**Background**

Makers of small components receive many parts loose, in bulk, while the next machine wants them in trays, each in its own place and the right way round. People still do this by hand. We need a benchtop delta pick-and-place robot, with its own feeder for loose parts, that fills these trays. The buyer runs the machines himself, pays for their repairs and changes batches often. It is a middle-priced product: cost matters, but not ahead of uptime.

**Goals**

- Load at least 2,500 parts an hour, each within ±0.1 mm and turned the right way.
- Handle flat parts of 4 x 3 x 1 mm with corners rounded to 1 mm, and up to 1 g. With other tools the arms carry 0.5 kg.
- Fill at least 150 places in a tray 104 mm square and 5 mm thick, the size that the next machine takes.
- Store 1 litre of loose parts, and pick them wherever they lie on the feeding surface.
- Take new part shapes without new feeding hardware.
- Let the feeding surface come out for cleaning without tools, with the store still full.
- Let electrics and worn units be changed on the bench, without turning the machine over.

**Constraints**

- 200 machines a year.
- Bench space 600 x 600 mm, with the arms at work inside it; height 800 mm; mass 90 kg at most.
- Supply 220 V, 1 kW at most; air at 0.5 to 0.8 MPa through 6 mm tube.
- Dry indoor workshop. Parts must not pick up rust or paint.
- The buyer guards the machine. It must accept a two-channel guard switch and a two-channel outside emergency stop.
- The arms must not drop when power goes, and must be movable by hand after a stop.

**Design reasoning**

**What 2,500 parts an hour asks**

The rate leaves 1.44 s for a part. In that time the robot makes two transfers between places about 180 mm apart, a pick, a look at the part and a placement. The parts weigh next to nothing, so speed and stiffness size the arms, and the 0.5 kg payload sets the holding torque. A pocket for a 4 x 3 mm part can't be much larger than the part, so free play in the joints matters more than strength.

**Stacking the cell to fit the bench**

The controls need a box 345 mm wide and 417 mm deep. Beside the arms it would make the cell over 700 mm wide, and behind them it would pass 600 mm in depth. It therefore goes on top, and the delta hangs beneath its floor, a 17 mm aluminium plate.

Posts at all four corners would block the operator's access to the tray. Two C-shaped steel columns, 20 mm thick, stand at the rear instead, with uprights 90 mm deep. A 140 N jolt at the head, 255 mm in front of the uprights' middle, moves it by 140 x 255² x 355 / (210,000 x 2.43 million) = 0.006 mm through their bending. Sideways they are weaker: the same jolt gives at least 140 x 355³ / (24 x 210,000 x 60,000) = 0.021 mm, and the sway with the top plate's give must be worked out before release. The base is 25 mm steel plate of about 22 kg, which keeps the weight low. Columns and fixture risers stand on seats milled in one set-up, and dowels place them.

**Finding loose parts**

A bowl feeder needs new tooling for each part shape. A flat vibrating tray, lit from below and watched by a camera above, needs only a new image. The tray is white acetal with a 3 mm floor that lets the light through. Its walls have 45° feet 10.5 mm wide, which leave 151 x 110 mm of flat floor. A stainless hopper on its own small vibrator refills it, and a gate sets the stream's depth from 1 to 9 mm.

A second camera looks up at the held part, so that its offset and angle can be corrected. Standing upright on the base, camera, lens and plug would reach 156 mm, only 18 mm below a part that passes at 174 mm. It lies flat instead and looks up through a 45° mirror.

**Shoulders: motor against reducer**

If one 130 mm arm carried the payload and a 0.25 kg platform alone, it would need 0.75 x 9.81 x 0.13 = 1 N m. A 100 W servo gives 0.32 N m, so direct drive fails. A planetary reducer with 3 arcminutes of backlash would let the elbow move 0.11 mm, more than half of the 0.2 mm between the placing limits. A flat strain-wave unit, 51:1 with its circular spline as output, has almost no backlash, and its crossed-roller bearing carries the arm.

The motor could give about 11 N m through it. The reducer is rated at 5.4 N m and 18 N m peak, so the drive is limited to those. At 3,000 rpm the arm turns at 350°/s.

From the middle of the feeder to the middle of the tray the busiest shoulder turns 49°, which takes 0.28 s at half that speed on average. That means about 44 rad/s². With an estimated 0.04 kg m² at the shoulder, mostly rotor and wave generator seen through the reducer, it takes about 2 N m.

**Arms that are pulled sideways**

Peak torque puts 18 / 0.13 = 138 N on the elbow. With the rods leaning 45.6° to one side, about 141 N also bends the arm across its 10 mm thickness. At the first lightening hole, 82 mm from the elbow, that gives 49 MPa, or about 60 MPa with the 138 N's own bending added, little for 7075 aluminium. Each arm is milled, with hub pilot and elbow bore made in one set-up because they set its length.

The elbows under the top plate would touch it at about 31° up. Pockets 12 mm deep let the arms use 34°, with rubber buffers beyond.

**Rod ends without free play**

Ball sockets held by springs are cheaper, but they open when a rod pulls harder than its spring, and here a rod can pull 100 N. Each elbow and wrist has a steel cross shaft in two small ball bearings, with a forked rod end pivoting on each end of it.

The bearings' centres are only 16 mm apart, so a loose fit of 0.02 mm would become 0.04 mm at the rods, 30 mm out. Both rings of the shaft bearings and the outer rings in the forks are therefore bonded, and shims preload the shaft bearings. The price is that a worn pair must be warmed and pressed out.

The rods are 10 x 8 mm carbon tube, 250 mm between pivots, pinned and bonded to their forks on one jig so that all six match.

**Turning and holding the part**

A hollow-shaft stepper of 0.06 N m on the platform turns the nozzle directly, and vacuum passes through its shaft. At 0.9 bar of vacuum the 1.2 mm bore holds 0.09 x 1.13 = 0.10 N, ten times the weight of a 1 g part. Heavier loads need a larger cup in the same M5 thread.

The stepper's lead and the vacuum tube run in one sleeve down the middle of the head and along a left rod, then cross the wrist in free loops.

**Making 200 a year**

At this volume moulds and castings don't pay. Plates, arms, forks and platform are milled. Base and columns are plasma-cut and then machined where they meet other pieces. Hopper and box panels are laser-cut and bent: stainless where parts touch, powder-coated steel elsewhere. Servos, reducers, feeder units, cameras and electrics are bought.

**Stopping and freeing the arms**

A two-channel safety relay drops the drives' torque, the contactor and the switched 24 V. A ten-pole socket at the back takes the guard switch and the outside stop in series with the stop button. That button is a latching emergency stop with a red head on a yellow ring: a plain one would spring back, and the cell could be started again while a hand is still inside. The socket's plug is delivered with the outside stop's poles bridged and the guard's open, so the cell can't start until a guard switch is wired. Spring-applied brakes hold the shoulders. A button on the side releases them, but only with the mains switch on.

**Building and servicing it**

Drives, arms and head are built up and put under the top plate, then the platform and rods are hung. Meanwhile columns and risers are bolted to the bare base from below, once. Feeder, hopper and fixture go on next, then the top plate with its delta, and last the control box.

The units in the box stand with their terminals upward and are reached with the lid off. Units on the base are screwed from above. One thumb screw frees the feeder tray, which slides 20 mm forward off its pins and lifts out, with the hopper in place.

**Check against the brief**

- Rate: to be tested. The transfers take about 0.8 s of the 1.44 s, with a stop over the lower camera.
- Placing within ±0.1 mm and turning: to be tested, with both cameras.
- Parts up to 1 g: met on holding force; grip at full speed to be tested.
- Payload 0.5 kg: met for holding torque; full speed to be tested.
- Tray: met, 168 places in 104 x 104 x 5 mm.
- Store: met, 1.2 litres filled level.
- Picking anywhere on the feeding surface: met for reach; to be tested with the tray shaking. The nozzle's collar keeps its centre 6.5 mm from the walls and 11 mm from the rear wall at the chute. Against upright walls a flat part's centre can lie 1.5 mm away, up to 9.5 mm out of reach. The sloping feet keep it at least 10.5 + 1.5 = 12 mm away, at the cost of a quarter of the floor. A part can still come to rest leaning on a foot, and vibration must lay it flat.
- New part shapes: met for feeding; a new shape may need its own matrix tray.
- Cleaning without tools: met.
- Changing units on the bench: met, though bonded bearings need heat and a press.
- Bench space: met without the mains lead, about 545 mm deep with the safety plug and 375 mm wide with the arms at work. The lead's plug and bend have 68 mm behind the box; if they need more, the plug must be an angled one.
- Height: met, 702 mm over the lid's screws.
- Mass: met, about 80 kg by estimate.
- Power: met on ratings, 3 x 100 W of servo and 240 W at 24 V, which leaves 460 W for losses.
- Air: met at the inlet, which takes 0.8 MPa and 6 mm tube; the ejector's vacuum at 0.5 MPa is to be tested.
- Clean parts: met but for the nozzle, which is listed as plain steel and can rust; it must be ordered in stainless. Elsewhere they touch stainless steel, acetal and the aluminium tray. In the hopper they also touch the four gate nuts and the flush ends of their screws, which are stainless because blackened steel can rust.
- Guard and outside stop: connections met; the stop function is to be tested.
- Arms held without power: the load asks about 1 / 51 = 0.02 N m of a brake, whose rating must be confirmed.
- Arms movable after a stop: met in the circuit, with the mains on for release; the hand force through the reducers is to be measured.
- Cost: not costed.
- Uptime: not shown. The lives of reducers, joint bearings, lead and vacuum tube must be worked out.

Two risks remain. In the feeder's rear corners a rod leans asin(178.5 / 250) = 45.6°, and the joints stop at 48 to 49°, so the controller must keep each wrist within 250 x sin 48° = 185 mm of its arm's plane. The cell is also open: three elbows at 138 N can press the nozzle down with about 400 N, so it must not run without the buyer's guard.

design.py (build123d, millimetres) builds the pieces and their assembly, and ends with product, the parts list, where each made piece names the folder of its shop programs. Its other words: bodies: what moves as one, the first standing still; joins: how the copies of a body hold; joints: a tree, each at 0 in the pose drawn; loops: pins that close a linkage; couples: gears, screws, belts and cables; cables: drawn only; order: each copy with the way it comes from, and how far; show: about six seconds of the product at work; yearly: how many are made in a year; spec: the ratings, loads, sizes and flows of such a product; drives: what moves each axis; tools: tool points with their payload; unit: two parts of one bought reducer or screw. Part 1 of 4:

FILE: design.py
"""Benchtop delta robot that sorts loose parts from a vibrating feeder into a matrix tray."""

import math
from collections import namedtuple

from build123d import *


# ---- Delta: three chains at 120 degrees round the z axis
CHAINS = (180, 300, 60)                 # where the arms point: left, front right, rear right
SHOULDER_R, SHOULDER_Z = 57, 411
ARM_L, ROD_L, WRIST_R, ROD_GAP = 130, 250, 35, 60
ARM_UP, ARM_DOWN = 34, 85               # the controller's limits, from level; the feeder tray needs 31 at most
PLATFORM_AT = (99, 46, 222)
RATIO = 51                              # 50:1 strain wave, flexspline held, circular spline out

# ---- Drive: z along the shoulder axis from the arm's middle plane, the motor toward -z
PLATE_FRONT, PLATE_T = -13, 15
PLATE_BACK = PLATE_FRONT - PLATE_T
PLATE_IN, PLATE_OUT, PLATE_LOW, PLATE_TOP = -64, 46, -47, 71
PLATE_BEVEL, PLATE_CLIP, PLATE_R = 13, (32, 28), 10
PLATE_SCREWS_X, PLATE_DOWELS_X = (-39, -19), (-50, -8)
POST_SCREWS_Y = (-36, 50)
REDUCER_D, REDUCER_FRONT, REDUCER_BACK, REDUCER_PCD = 70, -11, -30, 64      # size 14 hat-type unit
OUTPUT_D, OUTPUT_FACE, OUTPUT_PCD = 50, -3, 44
OUTPUT_ANGLES = (30, 60, 120, 150, 210, 240, 300, 330)
FLANGE_D, FLANGE_T, FLANGE_PCD, FLANGE_BOSS = 88, 8, 79, (54, 6)
FLANGE_FACE = PLATE_BACK - FLANGE_T
MOTOR_FACE = FLANGE_FACE - FLANGE_BOSS[1]
JACK_PCD, JACK_ANGLE = 66, 22.5
FLANGE_RELIEF = (50.4, 1)                           # the flexspline's diaphragm stands free in it
FLANGE_SEAL, MOTOR_SEAL, HUB_SEAL = (53, 1.5), (33, 1.5), (37, 1)   # O-rings round the grease, each inside its ring of screws
SEAL_GROOVES = {1.5: (2.2, 1.15), 1: (1.4, 0.75)}                   # width and depth for each cord
SERVO_W, SERVO_L, SERVO_EAR = 40, 88, 6
SERVO_SEAMS, SERVO_PLUGS, SERVO_CORNER = (-6, -46), ((-20, 13), (-70, 11)), 16.5       # plugs: place and height, power and encoder
SERVO_PILOT, SERVO_PCD, SERVO_SHAFT = 30, 46, (8, 25)   # 40 mm servo flange
KEY_W, KEY_L, KEY_AT = 3, 12, 17                    # the key that 40 mm servos come with
WAVE_WEB, WAVE_HUB = 3, 15

# ---- Upper arm, home flag and switch
HUB_D, ARM_T, ARM_ROOT, ARM_FILLET = 76, 10, 30, 5.5
ARM_HOLE_D, ARM_HOLES_X, ARM_HOLE_EDGE = 12, (48, 73, 98), 0.5
BLOCK_W, BLOCK_H, BLOCK_BACK = 20, 21, 13           # bearing blocks of elbow and wrist
BLOCK_RAMP = (BLOCK_W - ARM_T) / 2
KEEPER_R = 10                                       # the screws whose heads keep the bearings
FLAG_ANGLE, FLAG_IN, FLAG_OUT, FLAG_W, FLAG_LEG, FLAG_T = 45, 28, 46, 15, 12, 1.5
FLAG_SCREWS = [(33, -3.5), (33, 3.5)]
SENSOR_X, SENSOR_TIP, SENSOR_D, SENSOR_L = 14, 46.5, 8, 30
HOLDER_Y, HOLDER_SIZE, HOLDER_DOWEL = 55, (24, 11, 21), 8

# ---- Knuckles, rods and platform
SHAFT_D, SHAFT_BEARING = 8, (8, 14, 4, 15.6, 0.8)   # MF148ZZ: bore, outside, width, flange, flange width
PIN_D, PIN_BEARING = 3, (3, 7, 3, 8.1, 0.8)         # F683ZZ
FLANGE_ROOM, BOND_GAP = 0.4, 0.02                   # round a bearing's flange; for retaining compound
FLANGE_FLOAT = 0.1                                  # under a fork bearing's flange: it takes up the bar's tolerance
PIVOT_HEAD, PIVOT_SHOULDER, PIVOT_THREAD = (5, 2), 11.5, (2, 3.8)
CLIP_GROOVE, CLIP_T, GROOVE_W = 6, 0.7, 0.8         # DIN 6799 6
SHIM_D, SHIM_T = 10, 0.3                            # under each circlip, picked 0.02 tight to preload the bearings
TONGUE_T, TONGUE_L, TONGUE_BOSS, BOSS_LEAD = 5.2, 15, 5, 0.3
FORK_W, FORK_SLOT, FORK_FLOOR, FORK_L, FORK_SPIGOT = 12, 6.2, 15, 19.5, (7.9, 12)
FORK_EDGE = 1                                       # a chamfer round the shoulder clears the keeper screws' heads at full swing
TUBE_D, TUBE_BORE, TUBE_GAP = 10, 8, 0.1
ROD_PIN, ROD_PIN_Z = (2.5, 10), 25.5                # through tube and spigot: it clocks the fork and sets the length
WRIST_RELIEF = 10.8                                 # a cone off the blocks' upper corners lets the rods swing 49 degrees
PLATFORM_D, PLATFORM_POCKET, PLATFORM_FLOOR, PLATFORM_FILLET = 40, 33, 4, 3.5
STEPPER_D, STEPPER_H, STEPPER_PILOT, STEPPER_PCD = 38, 19, 16, 25
STEPPER_WAIST, STEPPER_PLUG, MOTOR_TIE_Z = 36.8, (21.2, 120), 22     # the keyed plug opens upward, under the tie: radius and angle
QUILL_D, QUILL_BORE, QUILL_LOW, QUILL_TOP = 5, 3, -23, 36
STEM_D, STEM_H, STEM_FLANGE, STEM_PCD = 11, 22, (24, 3), 18
STEM_PILOT, STEM_SEAL = (12, 1), (9, 2)             # into the stepper's end shield; rotary lip seal 5 x 9 x 2
CHUCK_D, CHUCK_TOP, CHUCK_LOW, CHUCK_SCREW_Z = 11, -6, -36, -14
CHUCK_SEAL_Z, CHUCK_SEAL = -20.5, (6.6, 1.5)        # O-ring groove between set screw and shaft end
NOZZLE_TIP, ELBOW_H, ELBOW_TURN = -54, 11, 160
SLEEVE_D, TIES_AT, TIE_TURN, SLEEVE_TIE = 11, (146, 176, 206), 135, (-6, -34, 323)
LOOM_D, ROD_TIE_AT = 4, 114                         # the stepper's lead and the vacuum tube; the tie on the rear rod
COLUMN_CLIP_SIZE, COLUMN_CLIP_AT = (12.5, 10, 1.2, 19, 4), (290, 420)       # P-clip: bore, width, band, reach, screw

# ---- Head and frame
POST_AF, POST_BORE, POST_TOP = 27, 14, 70.5
CARRIER_T, CARRIER_R, CARRIER_CORNERS = 10, 62, (-11, 35)
CARRIER_SCREW, CARRIER_DOWEL, CARRIER_WAY = (20, 37), (49, 8), 16
LEAD_HOLE, LEAD_HOLE_D, HOME_HOLE_D, ENTRY = (-13, 40.5), 25, 12, (127, 318)    # each passes its leads' plugs
ELBOW_ROOM, ELBOW_ROOM_DEEP = ((142, 180, 28), (155, 180, 84)), 12              # under the top plate, for block and forks: from, to, width
BUFFER_R, GLAND_THREAD = 165, 20                    # an elbow meets its buffer at 35.7 degrees
WIDTH, FRONT, BACK = 345, -72, 345
TOP_Z, TOP_T, TOP_R = 492, 17, 2
DECK_Z = TOP_Z + TOP_T
BASE_W, BASE_FRONT, BASE_BACK, BASE_Z, BASE_T, BASE_CLIP = 300, -41, 348, 38, 25, 18
BASE_LOW = BASE_Z - BASE_T
SEAT_Z, SEAT_MARGIN, SEAT_R = BASE_Z - 1, 3, 5      # milled seats of columns and risers
BASE_SPARE = [(x, y) for x in (-40, 0, 40) for y in (-25, -6)]
FOOT_D, FEET = 38, [(x, y) for y in (-15, 320) for x in (-116, 116)]
COLUMN_T, COLUMN_X, COLUMN_FRONT, COLUMN_BACK = 20, 140, 210, 300
COLUMN_TOE, COLUMN_KNEE = (130, 48), 100            # the widened foot
COLUMN_NOSE, COLUMN_NECK, COLUMN_R = (15, 478), 455, 20     # the bracket under the top plate
COLUMN_LOW_SCREWS, COLUMN_LOW_DOWEL = (150, 215, 280), 250
COLUMN_TOP_SCREWS, COLUMN_TOP_DOWEL = (115, 200, 280), 240
COLUMN_SPARE = [(y, z) for z in (140, 440) for y in (230, 275)]     # for accessories; they also hold it for milling
DOCK_L, DOCK_W, DOCK_T, DOCK_LEG, DOCK_SLOT, DOCK_RECESS = 92, 29, 18, 19, (28, 80), (11, 7)
DOCK_PIVOT = (128, 4)
DOCK_LEFT, DOCK_RIGHT = (27, 63), (99, 80)          # each bracket's heading, and where its screw stands in the slot

# ---- Fixture
FIXTURE_W, FIXTURE_FRONT, FIXTURE_D, FIXTURE_Z, FIXTURE_T, FIXTURE_R, FIXTURE_EDGE = 250, -183, 200, 143, 10, 3, 0.5
FIXTURE_BACK, FIXTURE_LOW = FIXTURE_FRONT + FIXTURE_D, FIXTURE_Z - FIXTURE_T
FIXTURE_SCREW_X, FIXTURE_SCREWS_Y, FIXTURE_DOWEL_Y, FIXTURE_SPARE_Y = 85, (-115, -47), -140, (-151, -81)
GRID_X, GRID_Y, GRID_PINS_Y = (70, 95, 120), (-149, -115, -81, -47, -13), (-132, -30)
RISER_T, RISER_X, RISER_LIP, RISER_NOSE, RISER_KNEE = 20, 82, (8, 22), (-165, 123), 60
RISER_BACK, RISER_TOP_BACK, RISER_SCREWS_Y, RISER_DOWELS_Y, RISER_RELIEF = 28, 10, (-22, 14), (-33, 23), 7
HOOK_Y, DOWEL_SLOT = BASE_FRONT - 1.5, 1            # the hook stands clear of the base's cut edge; the right dowel lies in a slot
RAIL_T, SIDE_RAIL_W, REAR_RAIL_W = 6, 16, 12
SIDE_RAIL_X, SIDE_RAIL_SCREWS, SIDE_RAIL_SPARE = -119, (-149, -98, -47), (-166, -132, -64, -30)
REAR_RAIL_SCREWS, REAR_RAIL_SPARE = (-104, 0, 104), (-78, -52, 52, 78)
MATRIX_W, MATRIX_T, MATRIX_FIELD, MATRIX_GROOVE = 104, 5, (80, 93, 0.5), 8
MATRIX_R, MATRIX_EDGE = 1.5, 1
POCKETS, POCKET_PITCH, POCKET_SIZE, POCKET_R = (12, 14), 6.5, (4.5, 3.5, 1.2), 1.1

# ---- Feeder and hopper
TRAY_Y, TRAY_Z, TRAY_SIZE, TRAY_INSIDE, TRAY_FLOOR, TRAY_R = 125, 127, (190, 150, 40), (172, 131, 20), 3, 5.5
TRAY_EDGE, TRAY_FOOT, TRAY_CORNER, TRAY_NOTCH = 1.5, 10.5, 13.5, (66, 8)     # the walls' 45 degree feet keep parts where the nozzle reaches them
TRAY_SCREW_Z, TRAY_SCOOP, THUMB_SCREW = 4.5, (22, 2), (16, 3.5, 20)      # DIN 653 M4
TRAY_PIN, TRAY_PIN_X, TRAY_PIN_Z = (4, 8), 87.5, 6
TRAY_PIN_HOLE, TRAY_PIN_SLOT = (4.1, 10), 1         # the right pin lies in a slot, since acetal grows more than the feeder's deck
TRAY_LIGHT = (164, 123)
EAR_T = 6                                           # every unit on the base is screwed from above, through its ears
FEEDER_SIZE, FEEDER_DECK, FEEDER_FLANGE, FEEDER_PITCH = (150, 124), 4, (220, 60), (204, 40)
VIBRATOR_Y, VIBRATOR_SIZE = 283, (100, 130, 120)
VIBRATOR_PLATE, VIBRATOR_PITCH, VIBRATOR_MOUNTS = (130, 120), (116, 80), (70, 90)
HOPPER_T, HOPPER_W, HOPPER_FRONT, HOPPER_D, HOPPER_TOP, HOPPER_SLOPE = 2, 172, 255, 80, 300, 55
CHUTE_W, CHUTE_FRONT, CHUTE_WALL, CHUTE_LIP, HOPPER_MOUTH = 64, 186, 59, 13, 200
CHUTE_RISE = 240                                    # up to here its walls stay low, and the wrists pass over them
CHUTE_Z = BASE_Z + VIBRATOR_SIZE[2] + HOPPER_T
HOPPER_NECK = CHUTE_Z + CHUTE_WALL
HOPPER_SHOULDER = HOPPER_NECK + (HOPPER_W - CHUTE_W) / 2 / math.tan(math.radians(HOPPER_SLOPE))
CHUTE_FOOT, CHUTE_SCREWS_Y, CHUTE_SCREW_DROP, CHUTE_HOLE = (100, 18), (-30, 30), 11, 5
CHUTE_PLAY, CHUTE_SHIM_H, CHUTE_SHIM_TAIL = 1, 12, 10       # the foot is this much wider than the vibrator's bar; its two bends take 0.6 at most
GATE_W, GATE_TOP, GATE_LIP, GATE_SLOT = 58, 286, 14, (4.5, 8)
GATE_GAP, GATE_LEAST = 6, 1                         # over the chute's floor: as set, and at the slots' end; 9 at the other
GATE_LOW = CHUTE_Z + HOPPER_T + GATE_GAP
GATE_SCREWS = [(x, z) for x in (-19.5, 19.5) for z in (226, 254)]
CONTROLLER_AT, CONTROLLER_SIZE = (-114, 212), (28, 80, 106)
LIGHT_BOX_AT, LIGHT_BOX_SIZE = (25, -8), (64, 38, 26)
CONTROLLER_SCREWS, LIGHT_BOX_SCREWS = [(0, -46), (0, 46)], [(-38, 0), (38, 0)]
VALVE_Z, VALVE_SCREWS, VALVE_OUTLET, HANDLE_Z, DRAIN_Z = 89, (42, 58), (0, 35, 22), -7, -43

# ---- Cameras
CAMERA_W, CAMERA_L, CAMERA_Z, LENS, LENS_HOOD = 29, 42, 33, (27, 46), 30    # C-mount
CAMERA_PLUG_L, CAMERA_PLUG_Y = 30, 7                # USB 3 and trigger plugs, on the rear face
LOW_CAMERA_AT, TOP_CAMERA_AT = (-42, 35), (0, 125)
MIRROR_AT, MIRROR_W, MIRROR_PITCH = (44, 35), 34, 44        # the lower camera lies and looks up through it, 122 to the part
BRACKET_T, BRACKET_H, BRACKET_FOOT, BRACKET_SCREW = 3, 52, 28, 20
CAMERA_SCREWS = [(x, z) for x in (-10, 10) for z in (-10, 10)]
BRACKET_SCREWS_X = (-8, 8)

# ---- Control box
BOX_T, BOX_H, BOX_RETURN, BOX_FOOT, BOX_SEAM, LID_LAP = 1.5, 190, 18, 28, 0.3, 1.5
BOX_NUT, BOX_SCREW = 11, 22                         # from the outside face
BOX_TABS = ((-110, -51), (-27, 27), (51, 110))
FRONT_TAB_SCREWS, MIDDLE_TAB = (-18, 18), 14        # the front's middle tab is short and only stands on the plate
SIDE_L = BACK - FRONT - 2 * (BOX_RETURN + BOX_SEAM)
BOX_MID = (FRONT + BACK) / 2
END_NUTS, SIDE_NUTS, SIDE_SCREWS = (-120, 120), (-130, 130), (-160, 0, 160)
VENT, VENT_PITCH, VENTS, VENT_ROWS, VENTS_Y = (4, 40), 10, 12, (60, 120), 35
MONITOR_Z, MONITOR_SIZE, SCREEN_SIZE, SCREEN_UP, SCREEN_LAP = 612, (254, 174, 13), (218, 131), 7, 3
VESA, MONITOR_LEAD = 75, (0, -60, 26)               # VESA 75
MONITOR_KEYS_X, MONITOR_KEYS_Z = (27, 47, 66, 86, 101, 109), -79
PANEL_X, LAMP_Z, BUTTONS_Z, GAUGE_Z, PORT_Z = 150.5, 666, (628, 589, 550), 647, 584
BUTTON_THREAD, LAMP_THREAD, GAUGE_W = 16, 22, 30
FANS_X, FAN_Z, FAN_W, FAN_T, FAN_PITCH, FAN_HOLE = (-68, 28), 585, 92, 25, 82.5, 4.3     # they blow in along the drives and the supply
INLET_AT, INLET_SIZE, INLET_PITCH = (95, 655), (28, 48), 40
SOCKET_AT, SOCKET_SIZE, SOCKET_PITCH = (97, 570), (12, 54, 16), 66    # for guard switch or light curtain, and outside stop
POLES, POLE_PITCH, SOCKET_WALL, SOCKET_MOUTH = 10, 5.08, 1.2, (-5, 3)
RELEASE_AT = (112, 645)                             # the brakes' release button in the right side: y and z
STUDS_Z, REAR_STUD_X, FRONT_STUD_X, LID_STUD, DECK_EARTH_AT = 677, 20, -90, (0, 235), (62, 58)      # flush earth studs
# All units stand on the top plate with their terminals upward: they are wired and changed with only the lid off.
AMPS_X, AMP_Y, AMP_SIZE, AMP_PITCH = (-124, -74, -24), 218, (40, 150, 130), 140     # 10 between them, 60 under the lid
AMP_PLUGS = {"mains": (52, 22), "motor": (26, 22), "signals": (0, 20), "encoder": (-24, 18), "bus": (-50, 24)}
DRIVER_AT, DRIVER_SIZE, DRIVER_PITCH = (-62, 78), (28, 100, 56), 90
DRIVER_PLUGS = {"bus": (24, 24), "supply": (0, 14), "motor": (-24, 22)}
# The rear rail carries all mains terminals; the front one only 24 V and earth.
RAILS = {"Mains rail": (74, 240, 140), "DIN rail": (81, 125, 126)}      # x, y and length
DINS_Y, DIN_PITCH, END_STOP = [y for _, y, _ in RAILS.values()], 104, (6, 44, 36, 20)
RAIL_UNITS = {"Power supply": (0, 30, (40, 110, 105, 80), 9), "Mains terminals": (0, 61, (22, 46, 48, 20), 6.2),
              "Breaker": (0, 90, (36, 84, 72, 45), 9), "Contactor": (0, 123, (30, 76, 80, 45), 9),
              "Terminal strip": (1, 44, (40, 46, 48, 20), 6.2), "Brake diodes": (1, 72, (16, 46, 48, 20), 5.2), "Earth terminals": (1, 96, (32, 46, 48, 20), 5.2),
              "Safety relay": (1, 123.25, (22.5, 94, 100, 60), 5.2, 2)}     # rail, x, size, the terminals' pitch and their tiers
END_STOPS = [(0, 7), (0, 141), (1, 21), (1, 137.5)]
PC_AT, PC_SIZE, PC_PITCH = (-114, 36), (52, 110, 125), 122
PC_PORTS = ("monitor", "USB port", "IO board", "supply", "upper camera", "lower camera", "feeder", "bus")
EJECTOR_AT, EJECTOR_SIZE, EJECTOR_PITCH, EJECTOR_PORTS = (62, 0), (16, 60, 40), 72, ("switch", "nozzle", "valves", "air")
PORT_PITCH, PORT_H = 13, 6
BOARD_AT, BOARD_SIZE, BOARD_PITCH, BOARD_LIFT = (111, 18), (64, 110, 1.6), (56, 102), 10
BOARD_PLUGS = {"supply": (0, 48), **{name: (25, 11.5 * (3.5 - k)) for k, name in enumerate(
    ("upper trigger", "lower trigger", "lamp", "valves", "safe", "start", "pause", "grip"))}}       # one for each lead

PITCH = {2: 0.4, 2.5: 0.45, 3: 0.5, 4: 0.7, 5: 0.8, 6: 1, 8: 1.25, GLAND_THREAD: 1.5}
TAP_DRILL = {2: 1.6, 2.5: 2.05, 3: 2.5, 4: 3.3, 5: 4.2, 6: 5, 8: 6.8, GLAND_THREAD: 18.5}
CLEAR = {2.5: 2.9, 3: 3.4, 4: 4.5, 5: 5.5, 6: 6.6, 8: 9}
SINK = {3: (6, 3.2), 4: (8, 4.4), 5: (10, 5.4), 6: (11, 6.4), 8: (14, 8.5)}
WASHER_T, LUG_T, PLAIN_WASHER_T = 0.5, 0.8, 0.8     # toothed washer, ring terminal, ISO 7089 washer
TIGHT, SLIP = -0.02, 0.02                           # a dowel is pressed into one piece and slips into the other
LEAD = 0.4                                          # lead-in chamfer of seats and spigots
CLINCH = {3: (4.2, 6.3, 1.5), 4: (5.4, 7.9, 2)}     # self-clinching nuts: hole, body, height
X, Y, Z = Vector(1, 0, 0), Vector(0, 1, 0), Vector(0, 0, 1)
ADD, CUT = Mode.ADD, Mode.SUBTRACT
STANDING = (Align.CENTER, Align.CENTER, Align.MIN)


# ======================================================================== features

def polar(r, angle):
    return r * math.cos(math.radians(angle)), r * math.sin(math.radians(angle))


def ring_of(pcd, count, start=0):
    return [polar(pcd / 2, start + 360 * k / count) for k in range(count)]


def turned(point, angle):
    c, s = polar(1, angle)
    return point[0] * c - point[1] * s, point[0] * s + point[1] * c


def on_chains(*points):
    return [turned(p, a) for a in CHAINS for p in points]


def level(points, z, origin=(0, 0)):
    return [(origin[0] + x, origin[1] + y, z) for x, y in points]


def square_of(a, b):
    return [(x, y) for x in (-a / 2, a / 2) for y in (-b / 2, b / 2)]


def block(x0, x1, y0, y1, z0, z1, mode=ADD):
    with Locations(((x0 + x1) / 2, (y0 + y1) / 2, (z0 + z1) / 2)):
        Box(abs(x1 - x0), abs(y1 - y0), abs(z1 - z0), mode=mode)


def pad(w, h, r, z0, z1, at=(0, 0), mode=ADD):
    """A rectangle with round corners, extruded along z."""
    with BuildSketch(Plane.XY.offset(z0)) as outline:
        with Locations(at):
            RectangleRounded(w, h, r)
    extrude(outline.sketch, z1 - z0, mode=mode)


def boss(d, z0, z1, at=((0, 0),), mode=ADD):
    with Locations(*level(at, min(z0, z1))):
        Cylinder(d / 2, abs(z1 - z0), align=STANDING, mode=mode)


def peg(d, start, way, length, mode=ADD):
    with Locations(Plane(start, z_dir=way)):
        Cylinder(d / 2, length, align=STANDING, mode=mode)


def prism(points, z0, z1, plane=Plane.XY, mode=ADD):
    """A polygon, extruded; a third number on a corner is its radius."""
    with BuildSketch(plane.offset(z0)) as outline:
        Polygon(*[p[:2] for p in points], align=None)
        for x, y, r in (p for p in points if len(p) == 3):
            fillet(outline.vertices().sort_by_distance((x, y, 0))[0], r)
    extrude(outline.sketch, z1 - z0, dir=plane.z_dir, mode=mode)


def lathe(points, mode=ADD):
    """A half section (radius, z), revolved about z."""
    with BuildSketch(Plane.XZ) as half:
        Polygon(*points, align=None)
    revolve(half.sketch, Axis.Z, mode=mode)


def slots(length, w, z0, z1, at, angle=0):
    with BuildSketch(Plane.XY.offset(z0)) as outline:
        with Locations(*at):
            SlotCenterToCenter(length, w, rotation=angle)
    extrude(outline.sketch, z1 - z0, mode=CUT)


# A row of like holes: "drill", "tap", "ream" or "dowel" (reamed to its floor); their mouths, the way they open, and a counterbore (d, depth).
Holes = namedtuple("Holes", "kind d at way depth through sink", defaults=(False, None))


def screw_holes(m, at, way, depth, sunk=False):
    return Holes("drill", CLEAR[m], at, way, depth, True, SINK[m] if sunk is True else sunk or None)


def pilot_of(row):
    """Diameter and depth of the drilled hole under a thread or a reamed seat."""
    if row.kind == "tap":
        return TAP_DRILL[row.d], row.depth + 3 * PITCH[row.d]
    return (row.d, row.depth) if row.kind == "drill" else (round(row.d - 0.2, 1), row.depth + (row.kind == "ream"))


def holes(rows):
    for row in rows:
        steps = [(row.d, row.depth)] + ([] if row.through or row.kind in ("drill", "dowel") else [pilot_of(row)]) + ([row.sink] if row.sink else [])
        with Locations(*[Plane(p, z_dir=-row.way) for p in row.at]):
            for d, depth in steps:
                Cylinder(d / 2, depth, align=STANDING, mode=CUT)
            if row.kind == "dowel":
                with Locations((0, 0, row.depth)):
                    Cone(pilot_of(row)[0] / 2, 0, 0.3 * pilot_of(row)[0], align=STANDING, mode=CUT)


def threads_of(rows):
    return [{"male": False, "d": r.d, "pitch": PITCH[r.d], "from": list(p), "to": list(Vector(p) - r.way * r.depth)}
            for r in rows if r.kind == "tap" for p in r.at]


# A sheet piece lies on z = 0 and folds up. A flange leaves the flat at its root, outward along "out";
# "leg" is its straight part: a length, or corners (across, along). Its holes are (across, along, d). Bend radius = thickness.
Flange = namedtuple("Flange", "root out width leg angle holes", defaults=(90, ()))


def leg_of(f):
    return f.leg if isinstance(f.leg, list) else [(-f.width / 2, 0), (f.width / 2, 0), (f.width / 2, f.leg), (-f.width / 2, f.leg)]


def fold(flanges, t):
    for f in flanges:
        across = f.out.cross(Z)
        root = Plane((*f.root, 0), x_dir=across, z_dir=Z)
        line = Axis((*f.root, 2 * t), across)
        with BuildSketch(Plane((*f.root, t / 2), x_dir=across, z_dir=f.out)) as section:
            Rectangle(f.width, t)
        revolve(section.sketch, line, f.angle)
        with BuildSketch(root) as leg:
            Polygon(*leg_of(f), align=None)
            for u, v, d in f.holes:
                with Locations((u, v)):
                    Circle(d / 2, mode=CUT)
        c, s = polar(1, f.angle)
        extrude(leg.sketch.rotate(line, f.angle), t, dir=Z * c - f.out * s)


# ======================================================================== frame

SIDES = (-1, 1)
CAMERA_FEET = [(x, -CAMERA_W / 2 - BRACKET_SCREW) for x in BRACKET_SCREWS_X]
COLUMN_LOW_AT = [(s * COLUMN_X, y) for s in SIDES for y in COLUMN_LOW_SCREWS]
COLUMN_TOP_AT = [(s * COLUMN_X, y) for s in SIDES for y in COLUMN_TOP_SCREWS]
LOW_DOWELS_AT = [(s * COLUMN_X, COLUMN_LOW_DOWEL) for s in SIDES]
TOP_DOWELS_AT = [(s * COLUMN_X, COLUMN_TOP_DOWEL) for s in SIDES]
RISER_AT = [(s * RISER_X, y) for s in SIDES for y in RISER_SCREWS_Y]
RISER_DOWELS_AT = [(s * RISER_X, y) for s in SIDES for y in RISER_DOWELS_Y]
DOCKS_AT = [(s * DOCK_PIVOT[0], DOCK_PIVOT[1]) for s in SIDES]
FEEDER_SCREWS, VIBRATOR_SCREWS, MIRROR_SCREWS = square_of(*FEEDER_PITCH), square_of(*VIBRATOR_PITCH), [(s * MIRROR_PITCH / 2, 0) for s in SIDES]
UNITS_AT = [p[:2] for screws, at in ((FEEDER_SCREWS, (0, TRAY_Y)), (VIBRATOR_SCREWS, (0, VIBRATOR_Y)), (CONTROLLER_SCREWS, CONTROLLER_AT), (LIGHT_BOX_SCREWS, LIGHT_BOX_AT))
            for p in level(screws, 0, at)]
RUN_OUT = 2 * SEAT_R
BASE_SEATS = [(s * x, (y0 + y1) / 2, w + 2 * SEAT_MARGIN, y1 - y0 + 2 * SEAT_MARGIN) for s in SIDES for x, w, y0, y1 in (
    (COLUMN_X + RUN_OUT / 2, COLUMN_T + RUN_OUT, COLUMN_TOE[0], COLUMN_BACK), (RISER_X, RISER_T, BASE_FRONT - RUN_OUT, RISER_BACK))]
BASE_OUTLINE = [(s * x, y) for s in SIDES for x, y in [(BASE_W / 2 - BASE_CLIP, BASE_FRONT), (BASE_W / 2, BASE_FRONT + BASE_CLIP),
                (BASE_W / 2, BASE_BACK - BASE_CLIP), (BASE_W / 2 - BASE_CLIP, BASE_BACK)][::s]]
FOOT_HOLES = [Holes("tap", 8, level(FEET, BASE_LOW), -Z, BASE_T, True)]
BASE_HOLES = [
    screw_holes(8, level(COLUMN_LOW_AT, SEAT_Z), Z, SEAT_Z - BASE_LOW),
    screw_holes(6, level(RISER_AT, SEAT_Z), Z, SEAT_Z - BASE_LOW),
    Holes("dowel", 6 + TIGHT, level(LOW_DOWELS_AT, SEAT_Z), Z, 10),
    Holes("dowel", 4 + TIGHT, level(RISER_DOWELS_AT, SEAT_Z), Z, 8),
    Holes("tap", 6, level(DOCKS_AT, BASE_Z), Z, 13),
    Holes("tap", 5, level(UNITS_AT + BASE_SPARE, BASE_Z), Z, 12),
    Holes("tap", 4, level(CAMERA_FEET, BASE_Z, LOW_CAMERA_AT) + level(MIRROR_SCREWS, BASE_Z, MIRROR_AT), Z, 9)]


def make_base():
    with BuildPart() as base:
        prism(BASE_OUTLINE, BASE_LOW, BASE_Z)
        for x, y, w, d in BASE_SEATS:
            pad(w, d, SEAT_R, SEAT_Z, BASE_Z, (x, y), CUT)
        holes(FOOT_HOLES + BASE_HOLES)
    return base.part


# Column and riser are drawn lying: x is the cell's y, y its height.
COLUMN_OUTLINE = [(COLUMN_TOE[0], SEAT_Z), (COLUMN_BACK, SEAT_Z), (COLUMN_BACK, TOP_Z), (COLUMN_NOSE[0], TOP_Z), (*COLUMN_NOSE, 3),
                  (COLUMN_FRONT, COLUMN_NECK, COLUMN_R), (COLUMN_FRONT, COLUMN_KNEE, 3), (COLUMN_TOE[0] + COLUMN_R, COLUMN_KNEE, 2 * COLUMN_R), (*COLUMN_TOE, 3)]
COLUMN_SPARE_HOLES = [screw_holes(6, level(COLUMN_SPARE, COLUMN_T / 2), Z, COLUMN_T)]
COLUMN_HOLES = [
    Holes("tap", 8, [(y, SEAT_Z, 0) for y in COLUMN_LOW_SCREWS], -Y, 14),
    Holes("dowel", 6 + SLIP, [(COLUMN_LOW_DOWEL, SEAT_Z, 0)], -Y, 11),
    Holes("tap", 8, [(y, TOP_Z, 0) for y in COLUMN_TOP_SCREWS], Y, 14),
    Holes("dowel", 6 + TIGHT, [(COLUMN_TOP_DOWEL, TOP_Z, 0)], Y, 10),
    Holes("tap", 4, [(COLUMN_BACK, VALVE_Z + z, 0) for z in VALVE_SCREWS], X, 9),
    Holes("tap", 4, [(*COLUMN_CLIP_AT, COLUMN_T / 2)], Z, COLUMN_T, True)]


def make_column():
    with BuildPart() as column:
        prism(COLUMN_OUTLINE, -COLUMN_T / 2, COLUMN_T / 2)
        holes(COLUMN_SPARE_HOLES + COLUMN_HOLES)
    return column.part


TABS_X = [(a + b) / 2 for a, b in BOX_TABS]
REAR_SCREWS_AT = [(x, BACK - BOX_SCREW) for x in TABS_X]        # driven from below, since the fans stand over them
PANEL_SCREWS_AT = ([(x + u, FRONT + BOX_SCREW) for x in TABS_X[::2] for u in FRONT_TAB_SCREWS]
                   + [(s * (WIDTH / 2 - BOX_SCREW), BOX_MID + y) for s in SIDES for y in SIDE_SCREWS])


def ears_of(at, pitch):
    return [(at[0], at[1] + s * pitch / 2) for s in SIDES]


DECK_SCREWS_AT = ears_of(PC_AT, PC_PITCH) + ears_of(EJECTOR_AT, EJECTOR_PITCH)
GEAR_SCREWS_AT = [p for x in AMPS_X for p in ears_of((x, AMP_Y), AMP_PITCH)] + ears_of(DRIVER_AT, DRIVER_PITCH)
DIN_SCREWS_AT = [(x + s * DIN_PITCH / 2, y) for x, y, _ in RAILS.values() for s in SIDES]
CARRIER_DOWELS_AT = on_chains(CARRIER_DOWEL)[:2]
LEAD_HOLES_AT = on_chains(LEAD_HOLE) + [(s * ENTRY[0], ENTRY[1]) for s in SIDES]
COVERED_CHAINS = CHAINS[::2]            # the front elbow swings clear of the plate
TOP_OPENINGS = [(*TOP_CAMERA_AT, LENS_HOOD + 2), *[(*p, LEAD_HOLE_D) for p in LEAD_HOLES_AT]]
TOP_DOWEL_HOLES = [Holes("drill", 6 + 2 * SLIP, level(TOP_DOWELS_AT + CARRIER_DOWELS_AT, TOP_Z), -Z, 11)]
TOP_HOLES = [
    screw_holes(8, level(COLUMN_TOP_AT, DECK_Z), Z, TOP_T, sunk=True),
    screw_holes(6, level(on_chains(CARRIER_SCREW), DECK_Z), Z, TOP_T, sunk=True),
    Holes("drill", HOME_HOLE_D, level(on_chains((SHOULDER_R + SENSOR_X, 0)), DECK_Z), Z, TOP_T, True),
    screw_holes(4, level(REAR_SCREWS_AT, TOP_Z), -Z, TOP_T, sunk=True),
    Holes("tap", GLAND_THREAD, [(0, 0, DECK_Z)], Z, TOP_T, True),
    Holes("tap", 4, level(PANEL_SCREWS_AT + DECK_SCREWS_AT + GEAR_SCREWS_AT + DIN_SCREWS_AT + [DECK_EARTH_AT], DECK_Z) + level(CAMERA_FEET, DECK_Z, TOP_CAMERA_AT), Z, 10),
    Holes("tap", 3, level(square_of(*BOARD_PITCH), DECK_Z, BOARD_AT), Z, 8)]


def make_top_plate():
    with BuildPart() as plate:
        pad(WIDTH, BACK - FRONT, TOP_R, TOP_Z, DECK_Z, (0, BOX_MID))
        for x, y, d in TOP_OPENINGS:
            boss(d, TOP_Z, DECK_Z, [(x, y)], CUT)
        with BuildSketch(Plane.XY.offset(TOP_Z)):
            for angle in COVERED_CHAINS:
                for near, far, w in ELBOW_ROOM:
                    with Locations(polar((near + far) / 2, angle)):
                        RectangleRounded(far - near, w, SEAT_R, rotation=angle)
        extrude(amount=ELBOW_ROOM_DEEP, mode=CUT)
        holes(TOP_DOWEL_HOLES + TOP_HOLES)
    return plate.part


def make_dock_bracket():
    """Its leg steadies the cell on the bench; x runs from the leg to the base."""
    with BuildPart() as bracket:
        top = BASE_Z + DOCK_T
        prism([(0, 0), (DOCK_LEG, 0), (DOCK_LEG, BASE_Z), (DOCK_L, BASE_Z), (DOCK_L, top), (0, top)], -DOCK_W / 2, DOCK_W / 2, Plane.XZ)
        length, middle = DOCK_SLOT[1] - DOCK_SLOT[0], [(sum(DOCK_SLOT) / 2, 0)]
        slots(length, CLEAR[6], BASE_Z, top, middle)
        slots(length, DOCK_RECESS[0], top - DOCK_RECESS[1], top, middle)
    return bracket.part


# ======================================================================== head and drives

CARRIER_Z = SHOULDER_Z + PLATE_TOP
PLATE_MID = PLATE_FRONT - PLATE_T / 2
PLATE_SCREWS_AT = on_chains(*[(SHOULDER_R + x, -PLATE_MID) for x in PLATE_SCREWS_X])
PLATE_DOWELS_AT = on_chains(*[(SHOULDER_R + x, -PLATE_MID) for x in PLATE_DOWELS_X])
CARRIER_OPENINGS = [(0, 0, CARRIER_WAY), *[(*p, LEAD_HOLE_D) for p in on_chains(LEAD_HOLE)]]
CARRIER_HOLES = [
    screw_holes(5, level(PLATE_SCREWS_AT, TOP_Z), Z, CARRIER_T, sunk=True),
    Holes("ream", 4 + SLIP, level(PLATE_DOWELS_AT, TOP_Z), Z, CARRIER_T, True),
    Holes("ream", 6 + TIGHT, level(CARRIER_DOWELS_AT, TOP_Z), Z, CARRIER_T, True),
    Holes("tap", 6, level(on_chains(CARRIER_SCREW), TOP_Z), Z, CARRIER_T, True)]


def make_carrier():
    with BuildPart() as carrier:
        prism([(*p, 3) for p in on_chains(*[polar(CARRIER_R, a) for a in CARRIER_CORNERS])], CARRIER_Z, TOP_Z)
        for x, y, d in CARRIER_OPENINGS:
            boss(d, CARRIER_Z, TOP_Z, [(x, y)], CUT)
        holes(CARRIER_HOLES)
    return carrier.part


POST_FLAT = -PLATE_FRONT - SLIP
POST_HOLES = [Holes("tap", 4, [(*polar(POST_FLAT, a + 90), y) for y in POST_SCREWS_Y], Vector(*polar(1, a + 90)), POST_FLAT - POST_BORE / 2 + 0.5, True) for a in CHAINS]


def make_post():
    """Slides up between the doweled drive plates and ties them together on three milled flats; the loom runs down its bore."""
    with BuildPart() as post:
        with BuildSketch(Plane.XY.offset(PLATE_LOW)):
            RegularPolygon(POST_AF / 2, 6, major_radius=False)
        extrude(amount=POST_TOP - PLATE_LOW)
        r = POST_BORE / 2
        lathe([(0, PLATE_LOW), (r + LEAD, PLATE_LOW), (r, PLATE_LOW + LEAD), (r, POST_TOP - LEAD), (r + LEAD, POST_TOP), (0, POST_TOP)], CUT)
        for a in CHAINS:
            prism([(POST_AF, PLATE_LOW), (POST_AF, POST_TOP), (POST_FLAT - 2 * LEAD, POST_TOP), (POST_FLAT, POST_TOP - 2 * LEAD), (POST_FLAT, PLATE_LOW)],
                  -POST_AF, POST_AF, Plane.YZ.rotated((0, 0, a)), CUT)
        holes(POST_HOLES)
    return post.part


POST_SEAT = PLATE_FRONT - 4.5
DRIVE_PLATE_HOLES = [
    Holes("tap", 3, level(ring_of(FLANGE_PCD, 8), PLATE_BACK), -Z, 9),
    screw_holes(4, [(-SHOULDER_R, y, PLATE_BACK) for y in POST_SCREWS_Y], -Z, PLATE_T, (SINK[4][0], POST_SEAT - PLATE_BACK)),
    screw_holes(4, [(SENSOR_X, HOLDER_Y, PLATE_BACK)], -Z, PLATE_T, sunk=True),
    Holes("ream", 3 + TIGHT, [(SENSOR_X - HOLDER_DOWEL, HOLDER_Y, PLATE_FRONT)], Z, 5),
    Holes("tap", 5, [(x, PLATE_TOP, PLATE_MID) for x in PLATE_SCREWS_X], Y, 13),
    Holes("ream", 4 + TIGHT, [(x, PLATE_TOP, PLATE_MID) for x in PLATE_DOWELS_X], Y, 8)]


def make_drive_plate():
    with BuildPart() as plate:
        prism([(PLATE_IN, PLATE_LOW), (PLATE_OUT - PLATE_CLIP[0] + 8, PLATE_LOW, 2 * PLATE_R), (PLATE_OUT, PLATE_LOW + PLATE_CLIP[1] - 4, 2 * PLATE_R),
               (PLATE_OUT, PLATE_TOP, PLATE_R), (PLATE_IN, PLATE_TOP)], PLATE_BACK, PLATE_FRONT)
        r = REDUCER_D / 2
        lathe([(0, PLATE_BACK), (r + LEAD, PLATE_BACK), (r, PLATE_BACK + LEAD), (r, PLATE_FRONT), (0, PLATE_FRONT)], CUT)
        holes(DRIVE_PLATE_HOLES)
        prism([(PLATE_IN, PLATE_BACK), (PLATE_IN + PLATE_BEVEL, PLATE_BACK), (PLATE_IN, PLATE_BACK + PLATE_BEVEL)], -PLATE_TOP, -PLATE_LOW, Plane.XZ, CUT)
    return plate.part


SERVO_SCREWS = ring_of(SERVO_PCD, 2, 135)
FLANGE_HOLES = [
    screw_holes(3, level(ring_of(FLANGE_PCD, 8), FLANGE_FACE), -Z, FLANGE_T, sunk=True),
    Holes("tap", 3, level(ring_of(REDUCER_PCD, 8), FLANGE_FACE), -Z, REDUCER_BACK - FLANGE_FACE, True),
    Holes("tap", 5, level(ring_of(JACK_PCD - 2, 4, JACK_ANGLE), FLANGE_FACE), -Z, REDUCER_BACK - FLANGE_FACE, True),
    Holes("tap", 4, level(SERVO_SCREWS, MOTOR_FACE), -Z, 7)]


def seal_groove(seal, z, into):
    """The groove of an O-ring in the face at z; into: the way along z into the metal."""
    r, (w, deep) = sum(seal) / 2, SEAL_GROOVES[seal[1]]
    lathe([(r - w / 2, z), (r + w / 2, z), (r + w / 2, z + into * deep), (r - w / 2, z + into * deep)], CUT)


def in_groove(seal, z, into):
    return Pos(0, 0, z + into * SEAL_GROOVES[seal[1]][1] / 2)


def make_motor_flange():
    """Centres the servo on the reducer. Seat and O-ring bear only on the rigid, bolted ring, and the servo's holes are blind; the four M5 holes jack it off."""
    with BuildPart() as flange:
        pilot, seat, rim, neck = SERVO_PILOT / 2, REDUCER_D / 2, FLANGE_D / 2, FLANGE_BOSS[0] / 2
        relief, floor = FLANGE_RELIEF[0] / 2, REDUCER_BACK - FLANGE_RELIEF[1]
        lathe([(pilot + LEAD, MOTOR_FACE), (neck, MOTOR_FACE), (neck, FLANGE_FACE), (rim - LEAD, FLANGE_FACE), (rim, FLANGE_FACE + LEAD), (rim, PLATE_BACK),
               (seat + LEAD, PLATE_BACK), (seat, PLATE_BACK - LEAD), (seat, REDUCER_BACK), (relief, REDUCER_BACK), (relief, floor), (pilot, floor), (pilot, MOTOR_FACE + LEAD)])
        seal_groove(FLANGE_SEAL, REDUCER_BACK, -1)
        seal_groove(MOTOR_SEAL, MOTOR_FACE, 1)
        holes(FLANGE_HOLES)
    return flange.part


def keeper_holes(x):
    """Two screws a side, whose heads keep the bearings of a block at x; the shaft lies along z."""
    return [Holes("tap", 3, level(ring_of(2 * KEEPER_R, 2, 135), s * BLOCK_W / 2, (x, 0)), Z * s, 6.5) for s in SIDES]


def bearing_seat(half, bearing, deeper=0):
    """One bore through, with room for retaining compound, and a recess for a bearing's flange at each end (radius, z)."""
    r, f, z = (bearing[1] + BOND_GAP) / 2, (bearing[3] + FLANGE_ROOM) / 2, half - bearing[4] - deeper
    side = [(r, z - 0.3), (r + 0.3, z), (f, z), (f, half), (0, half)]
    with BuildPart(mode=Mode.PRIVATE) as seat:
        lathe([(a, -b) for a, b in side[::-1]] + side)
    return seat.part


HUB_SCREWS = [polar(OUTPUT_PCD / 2, a) for a in OUTPUT_ANGLES]
FLAG_AT = [turned(p, FLAG_ANGLE) for p in FLAG_SCREWS]
ARM_HOLES = [
    screw_holes(3, level(HUB_SCREWS, ARM_T / 2), Z, ARM_T / 2 - OUTPUT_FACE, sunk=True),
    Holes("tap", 3, level(FLAG_AT, ARM_T / 2), Z, ARM_T, True),
    Holes("drill", ARM_HOLE_D, [(x, 0, -ARM_T / 2) for x in ARM_HOLES_X], -Z, ARM_T, True),
    *keeper_holes(ARM_L)]
BLOCK_FROM, BLOCK_TO = ARM_L - BLOCK_BACK, ARM_L + BLOCK_H / 2


def make_upper_arm():
    with BuildPart() as arm:
        with BuildSketch() as outline:
            Circle(HUB_D / 2)
            half = [(0, ARM_ROOT / 2), (BLOCK_FROM - BLOCK_RAMP, BLOCK_H / 2), (BLOCK_TO, BLOCK_H / 2)]
            Polygon(*[(x, -y) for x, y in half], *half[::-1], align=None)
            fillet(outline.vertices().filter_by_position(Axis.X, HUB_D / 4, HUB_D / 2), ARM_FILLET)
            fillet(outline.vertices().group_by(Axis.X)[-1], 1.5)
        extrude(amount=BLOCK_W / 2, both=True)
        for s in SIDES:
            prism([(-HUB_D, s * ARM_T / 2), (BLOCK_FROM - BLOCK_RAMP, s * ARM_T / 2), (BLOCK_FROM, s * BLOCK_W / 2), (-HUB_D, s * BLOCK_W / 2)], -HUB_D, HUB_D, Plane.XZ, CUT)
        r = OUTPUT_D / 2
        lathe([(0, OUTPUT_FACE), (r, OUTPUT_FACE), (r, LEAD - ARM_T / 2), (r + LEAD, -ARM_T / 2), (0, -ARM_T / 2)], CUT)
        add(bearing_seat(BLOCK_W / 2, SHAFT_BEARING).moved(Pos(ARM_L, 0, 0)), mode=CUT)
        seal_groove(HUB_SEAL, OUTPUT_FACE, 1)
        holes(ARM_HOLES)
        chamfer(arm.edges().filter_by(GeomType.CIRCLE).filter_by(lambda e: abs(e.radius - ARM_HOLE_D / 2) < 0.01), ARM_HOLE_EDGE)
    return arm.part


FLAG_FOLDS = [Flange((FLAG_OUT - 2 * FLAG_T, 0), X, FLAG_W, FLAG_LEG - 2 * FLAG_T)]


def make_home_flag():
    with BuildPart() as flag:
        block(FLAG_IN, FLAG_OUT - 2 * FLAG_T, -FLAG_W / 2, FLAG_W / 2, 0, FLAG_T)
        boss(CLEAR[3], 0, FLAG_T, FLAG_SCREWS, CUT)
        fold(FLAG_FOLDS, FLAG_T)
    return flag.part

HOLDER_HOLES = [
    Holes("ream", SENSOR_D + SLIP, [(0, HOLDER_SIZE[1] / 2, 0)], Y, HOLDER_SIZE[1], True),
    Holes("tap", 4, [(0, 0, PLATE_FRONT)], -Z, -PLATE_FRONT - SENSOR_D / 2 + 0.6, True),
    Holes("tap", 4, [(0, 0, PLATE_FRONT + HOLDER_SIZE[2])], Z, PLATE_FRONT + HOLDER_SIZE[2] - SENSOR_D / 2 + 0.6, True),
    Holes("ream", 3 + SLIP, [(-HOLDER_DOWEL, 0, PLATE_FRONT)], -Z, 6)]


def make_sensor_holder():
    with BuildPart() as holder:
        w, h, reach = HOLDER_SIZE
        block(-w / 2, w / 2, -h / 2, h / 2, PLATE_FRONT, PLATE_FRONT + reach)
        holes(HOLDER_HOLES)
    return holder.part


# ======================================================================== knuckles, rods and platform

SHAFT_PLAY = 0.01
BOSS_HALF = FORK_W / 2 - PIN_BEARING[2]             # the nut draws both inner rings onto the boss, and the outer rings are bonded where they then lie
SHAFT_HOLES = [Holes("ream", PIN_D, [(BOSS_HALF, 0, s * ROD_GAP / 2) for s in SIDES], X, 2 * BOSS_HALF, True)]
CLIP_FACE = BLOCK_W / 2 + SHIM_T + CLIP_T
GROOVE_Z = (CLIP_FACE - GROOVE_W, CLIP_FACE)


def make_cross_shaft():
    """Turns in an elbow or wrist block, bonded in both inner rings; each flat end carries a fork's pivot screw."""
    with BuildPart() as shaft:
        r, end = (SHAFT_D - BOND_GAP) / 2, ROD_GAP / 2 + SHAFT_D / 2
        half = [(r, GROOVE_Z[0]), (CLIP_GROOVE / 2, GROOVE_Z[0]), (CLIP_GROOVE / 2, GROOVE_Z[1]), (r, GROOVE_Z[1]), (r, end - 1), (r - 1, end), (0, end)]
        lathe([(a, -b) for a, b in half[::-1]] + half)
        for s in SIDES:
            for side in SIDES:
                block(side * TONGUE_T / 2, side * SHAFT_D, -SHAFT_D, SHAFT_D, s * (ROD_GAP / 2 - TONGUE_L), s * (end + 1), CUT)
            peg(TONGUE_BOSS, (-BOSS_HALF, 0, s * ROD_GAP / 2), X, 2 * BOSS_HALF)
        chamfer([e for e in shaft.edges().filter_by(GeomType.CIRCLE) if abs(abs(e.arc_center.X) - BOSS_HALF) < 0.01], BOSS_LEAD)
        holes(SHAFT_HOLES)
    return shaft.part


FORK_HOLES = [Holes("ream", ROD_PIN[0] + TIGHT, [(FORK_SPIGOT[0] / 2, 0, ROD_PIN_Z)], X, FORK_SPIGOT[0], True)]


def make_fork():
    """Rod end: the pivot lies along x, and the spigot is bonded and pinned in the carbon tube."""
    with BuildPart() as fork:
        with BuildSketch(Plane.YZ):
            Circle(FORK_W / 2)
            Rectangle(FORK_W, FORK_L, align=(Align.CENTER, Align.MIN))
        extrude(amount=FORK_W / 2, both=True)
        chamfer(fork.edges().group_by(Axis.Z)[-1], FORK_EDGE)
        r, tip = FORK_SPIGOT[0] / 2, FORK_L + FORK_SPIGOT[1]
        lathe([(0, FORK_L), (r, FORK_L), (r, tip - LEAD), (r - LEAD, tip), (0, tip)])
        block(-FORK_SLOT / 2, FORK_SLOT / 2, -FORK_W, FORK_W, -FORK_W, FORK_FLOOR, CUT)
        add(bearing_seat(FORK_W / 2, PIN_BEARING, FLANGE_FLOAT).moved(Rot(0, 90, 0)), mode=CUT)
        holes(FORK_HOLES)
    return fork.part


STEPPER_Z = BLOCK_H / 2
STEM_Z = STEPPER_Z + STEPPER_H
STEPPER_SCREWS = ring_of(STEPPER_PCD, 3, 0)
WRISTS = [Rot(0, 0, a) * Pos(WRIST_R, 0, 0) * Rot(90, 0, 0) for a in CHAINS]
PLATFORM_HOLES = [screw_holes(3, level(STEPPER_SCREWS, STEPPER_Z), Z, PLATFORM_FLOOR),
                  *[row._replace(at=[tuple((w * Pos(p)).position) for p in row.at], way=(w * Pos(row.way)).position - w.position) for w in WRISTS for row in keeper_holes(0)]]


def wrist_relief():
    """Both sides of a block's upper outer corner, as cones about its shaft."""
    with BuildPart(mode=Mode.PRIVATE) as relief:
        with BuildSketch(Plane.XZ) as section:
            for s in SIDES:
                Polygon(*[(WRIST_RELIEF, s * BLOCK_W / 2), (WRIST_RELIEF + 5, s * (BLOCK_W / 2 - 5)), (WRIST_RELIEF + 5, s * BLOCK_W / 2)][::s], align=None)
        revolve(section.sketch, Axis.Z, 90)
    return relief.part


def make_platform():
    with BuildPart() as platform:
        with BuildSketch() as outline:
            Circle(PLATFORM_D / 2)
            with PolarLocations(0, len(CHAINS), CHAINS[0]):
                Rectangle(WRIST_R + BLOCK_H / 2, BLOCK_W, align=(Align.MIN, Align.CENTER))
            fillet([v for v in outline.vertices() if abs(Vector(v).length - PLATFORM_D / 2) < 0.01 and abs(v.Y) > 0.01], PLATFORM_FILLET)
            fillet([v for v in outline.vertices() if Vector(v).length > WRIST_R], 1)
        extrude(amount=BLOCK_H / 2, both=True)
        r, floor = STEPPER_PILOT / 2, STEPPER_Z - PLATFORM_FLOOR
        lathe([(0, -STEPPER_Z), (PLATFORM_POCKET / 2, -STEPPER_Z), (PLATFORM_POCKET / 2, floor), (r, floor), (r, STEPPER_Z - LEAD), (r + LEAD, STEPPER_Z), (0, STEPPER_Z)], CUT)
        for wrist in WRISTS:
            add(bearing_seat(BLOCK_W / 2, SHAFT_BEARING).moved(wrist), mode=CUT)
            add(wrist_relief().moved(wrist), mode=CUT)
        holes(PLATFORM_HOLES)
    return platform.part


STEM_SCREWS = ring_of(STEM_PCD, 2, 90)
STEM_BORE = (QUILL_D + 0.4, 8.5)
STEM_HOLES = [screw_holes(2.5, level(STEM_SCREWS, STEM_FLANGE[1]), Z, STEM_FLANGE[1])]
STEM_THREAD = Holes("tap", 5, [(0, 0, STEM_H)], Z, 7, True)


def make_air_stem():
    """Rotary union: a pilot centres it on the stepper, and a greased lip seal runs on the hollow shaft."""
    with BuildPart() as stem:
        flange, t, r, pilot, low = STEM_FLANGE[0] / 2, STEM_FLANGE[1], STEM_D / 2, (STEM_PILOT[0] - SLIP) / 2, -STEM_PILOT[1]
        lathe([(0, low), (pilot - BOSS_LEAD, low), (pilot, low + BOSS_LEAD), (pilot, 0), (flange, 0), (flange, t), (r, t), (r, STEM_H - LEAD), (r - LEAD, STEM_H), (0, STEM_H)])
        seat = STEM_SEAL[0] / 2
        lathe([(0, low), (seat + BOSS_LEAD, low), (seat, low + BOSS_LEAD), (seat, low + STEM_SEAL[1]), (0, low + STEM_SEAL[1])], CUT)
        boss(TAP_DRILL[5], 0, STEM_H, mode=CUT)
        boss(STEM_BORE[0], 0, STEM_BORE[1], mode=CUT)
        holes([STEM_THREAD, *STEM_HOLES])
    return stem.part


CHUCK_THREAD = Holes("tap", 5, [(0, 0, CHUCK_LOW)], -Z, 7)
CHUCK_HOLES = [Holes("tap", 3, [(0, -CHUCK_D / 2, CHUCK_SCREW_Z)], -Y, CHUCK_D / 2 - 1.5, True)]


def make_nozzle_holder():
    """Stops on the shaft's end; a set screw on the flat holds and turns it."""
    with BuildPart() as holder:
        r, seat, way = CHUCK_D / 2, QUILL_D / 2 + 0.01, QUILL_BORE / 2
        lathe([(way, CHUCK_LOW), (r - LEAD, CHUCK_LOW), (r, CHUCK_LOW + LEAD), (r, CHUCK_TOP - LEAD), (r - LEAD, CHUCK_TOP), (seat + LEAD, CHUCK_TOP),
               (seat, CHUCK_TOP - LEAD), (seat, QUILL_LOW), (way, QUILL_LOW)])
        boss(CHUCK_SEAL[0], CHUCK_SEAL_Z, CHUCK_SEAL_Z + CHUCK_SEAL[1], mode=CUT)
        holes([CHUCK_THREAD, *CHUCK_HOLES])
    return holder.part


# ======================================================================== fixture

RISER_OFFSET = FIXTURE_SCREW_X - RISER_X
RISER_OUTLINE = [(HOOK_Y - RISER_LIP[0], RISER_LIP[1]), (HOOK_Y, RISER_LIP[1]), (HOOK_Y, SEAT_Z), (RISER_BACK, SEAT_Z), (RISER_BACK, RISER_KNEE),
                 (RISER_TOP_BACK, FIXTURE_LOW), (RISER_NOSE[0], FIXTURE_LOW), RISER_NOSE, (HOOK_Y - RISER_LIP[0], RISER_KNEE, 10)]


def riser_holes(side):
    return [Holes("tap", 6, [(y, SEAT_Z, 0) for y in RISER_SCREWS_Y], -Y, 14),
            Holes("ream", 4 + SLIP, [(y, SEAT_Z, 0) for y in RISER_DOWELS_Y], -Y, 9),
            Holes("tap", 6, [(y, FIXTURE_LOW, side * RISER_OFFSET) for y in FIXTURE_SCREWS_Y], Y, 15),
            Holes("ream", 4 + TIGHT, [(FIXTURE_DOWEL_Y, FIXTURE_LOW, side * RISER_OFFSET)], Y, 8)]


def make_right_riser():
    """Stands on two dowels, reaches over the base's front edge and carries the fixture plate out in front."""
    with BuildPart() as riser:
        prism(RISER_OUTLINE, -RISER_T / 2, RISER_T / 2)
        boss(RISER_RELIEF, -RISER_T / 2, RISER_T / 2, [(HOOK_Y, SEAT_Z)], CUT)
        holes(riser_holes(1))
    return riser.part


def make_left_riser():
    with BuildPart() as riser:
        add(make_right_riser())
        mirror(about=Plane.XY, mode=Mode.REPLACE)
    return riser.part


REAR_RAIL_Y = FIXTURE_BACK - REAR_RAIL_W / 2
FIXTURE_SCREWS_AT = [(s * FIXTURE_SCREW_X, y) for s in SIDES for y in FIXTURE_SCREWS_Y]
FIXTURE_DOWELS_AT = [(s * FIXTURE_SCREW_X, FIXTURE_DOWEL_Y) for s in SIDES]
SIDE_RAIL_AT, REAR_RAIL_AT = [(SIDE_RAIL_X, y) for y in SIDE_RAIL_SCREWS], [(x, REAR_RAIL_Y) for x in REAR_RAIL_SCREWS]
FIXTURE_HOLES = [
    screw_holes(6, level(FIXTURE_SCREWS_AT, FIXTURE_Z), Z, FIXTURE_T, sunk=True),
    Holes("drill", 12, [(s * FIXTURE_SCREW_X, y, FIXTURE_Z) for s in SIDES for y in FIXTURE_SPARE_Y], Z, FIXTURE_T, True),
    Holes("ream", 4 + SLIP, level(FIXTURE_DOWELS_AT[:1], FIXTURE_Z), Z, FIXTURE_T, True),
    Holes("tap", 4, [(x, y, FIXTURE_Z) for x in GRID_X for y in GRID_Y], Z, FIXTURE_T, True),
    Holes("drill", 3.3, [(x, y, FIXTURE_Z) for x in GRID_X for y in GRID_PINS_Y], Z, FIXTURE_T, True),
    Holes("tap", 3, level(SIDE_RAIL_AT + REAR_RAIL_AT, FIXTURE_Z), Z, FIXTURE_T, True)]


def make_fixture_plate():
    with BuildPart() as plate:
        pad(FIXTURE_W, FIXTURE_D, FIXTURE_R, FIXTURE_LOW, FIXTURE_Z, (0, FIXTURE_FRONT + FIXTURE_D / 2))
        chamfer(plate.edges().group_by(Axis.Z)[-1], FIXTURE_EDGE)
        holes(FIXTURE_HOLES)
        slots(DOWEL_SLOT, 4 + 2 * SLIP, FIXTURE_LOW, FIXTURE_Z, FIXTURE_DOWELS_AT[1:])
    return plate.part


RAIL_Z, RAILS_MEET = FIXTURE_Z + RAIL_T, FIXTURE_BACK - REAR_RAIL_W
SIDE_RAIL_HOLES = [screw_holes(3, [(SIDE_RAIL_X, y, RAIL_Z) for y in SIDE_RAIL_SCREWS + SIDE_RAIL_SPARE], Z, RAIL_T, sunk=True)]
REAR_RAIL_HOLES = [screw_holes(3, level(REAR_RAIL_AT, RAIL_Z), Z, RAIL_T, sunk=True), screw_holes(3, [(x, REAR_RAIL_Y, RAIL_Z) for x in REAR_RAIL_SPARE], Z, RAIL_T)]


def make_side_rail():
    with BuildPart() as rail:
        block(-FIXTURE_W / 2, SIDE_RAIL_W - FIXTURE_W / 2, FIXTURE_FRONT, RAILS_MEET, FIXTURE_Z, RAIL_Z)
        holes(SIDE_RAIL_HOLES)
    return rail.part


def make_rear_rail():
    with BuildPart() as rail:
        block(-FIXTURE_W / 2, FIXTURE_W / 2, RAILS_MEET, FIXTURE_BACK, FIXTURE_Z, RAIL_Z)
        holes(REAR_RAIL_HOLES)
    return rail.part


POCKETS_AT = [((i - (POCKETS[0] - 1) / 2) * POCKET_PITCH, (j - (POCKETS[1] - 1) / 2) * POCKET_PITCH) for j in range(POCKETS[1]) for i in range(POCKETS[0])]
FIELD_Z, FIELD_R = MATRIX_T - MATRIX_FIELD[2], 1.5
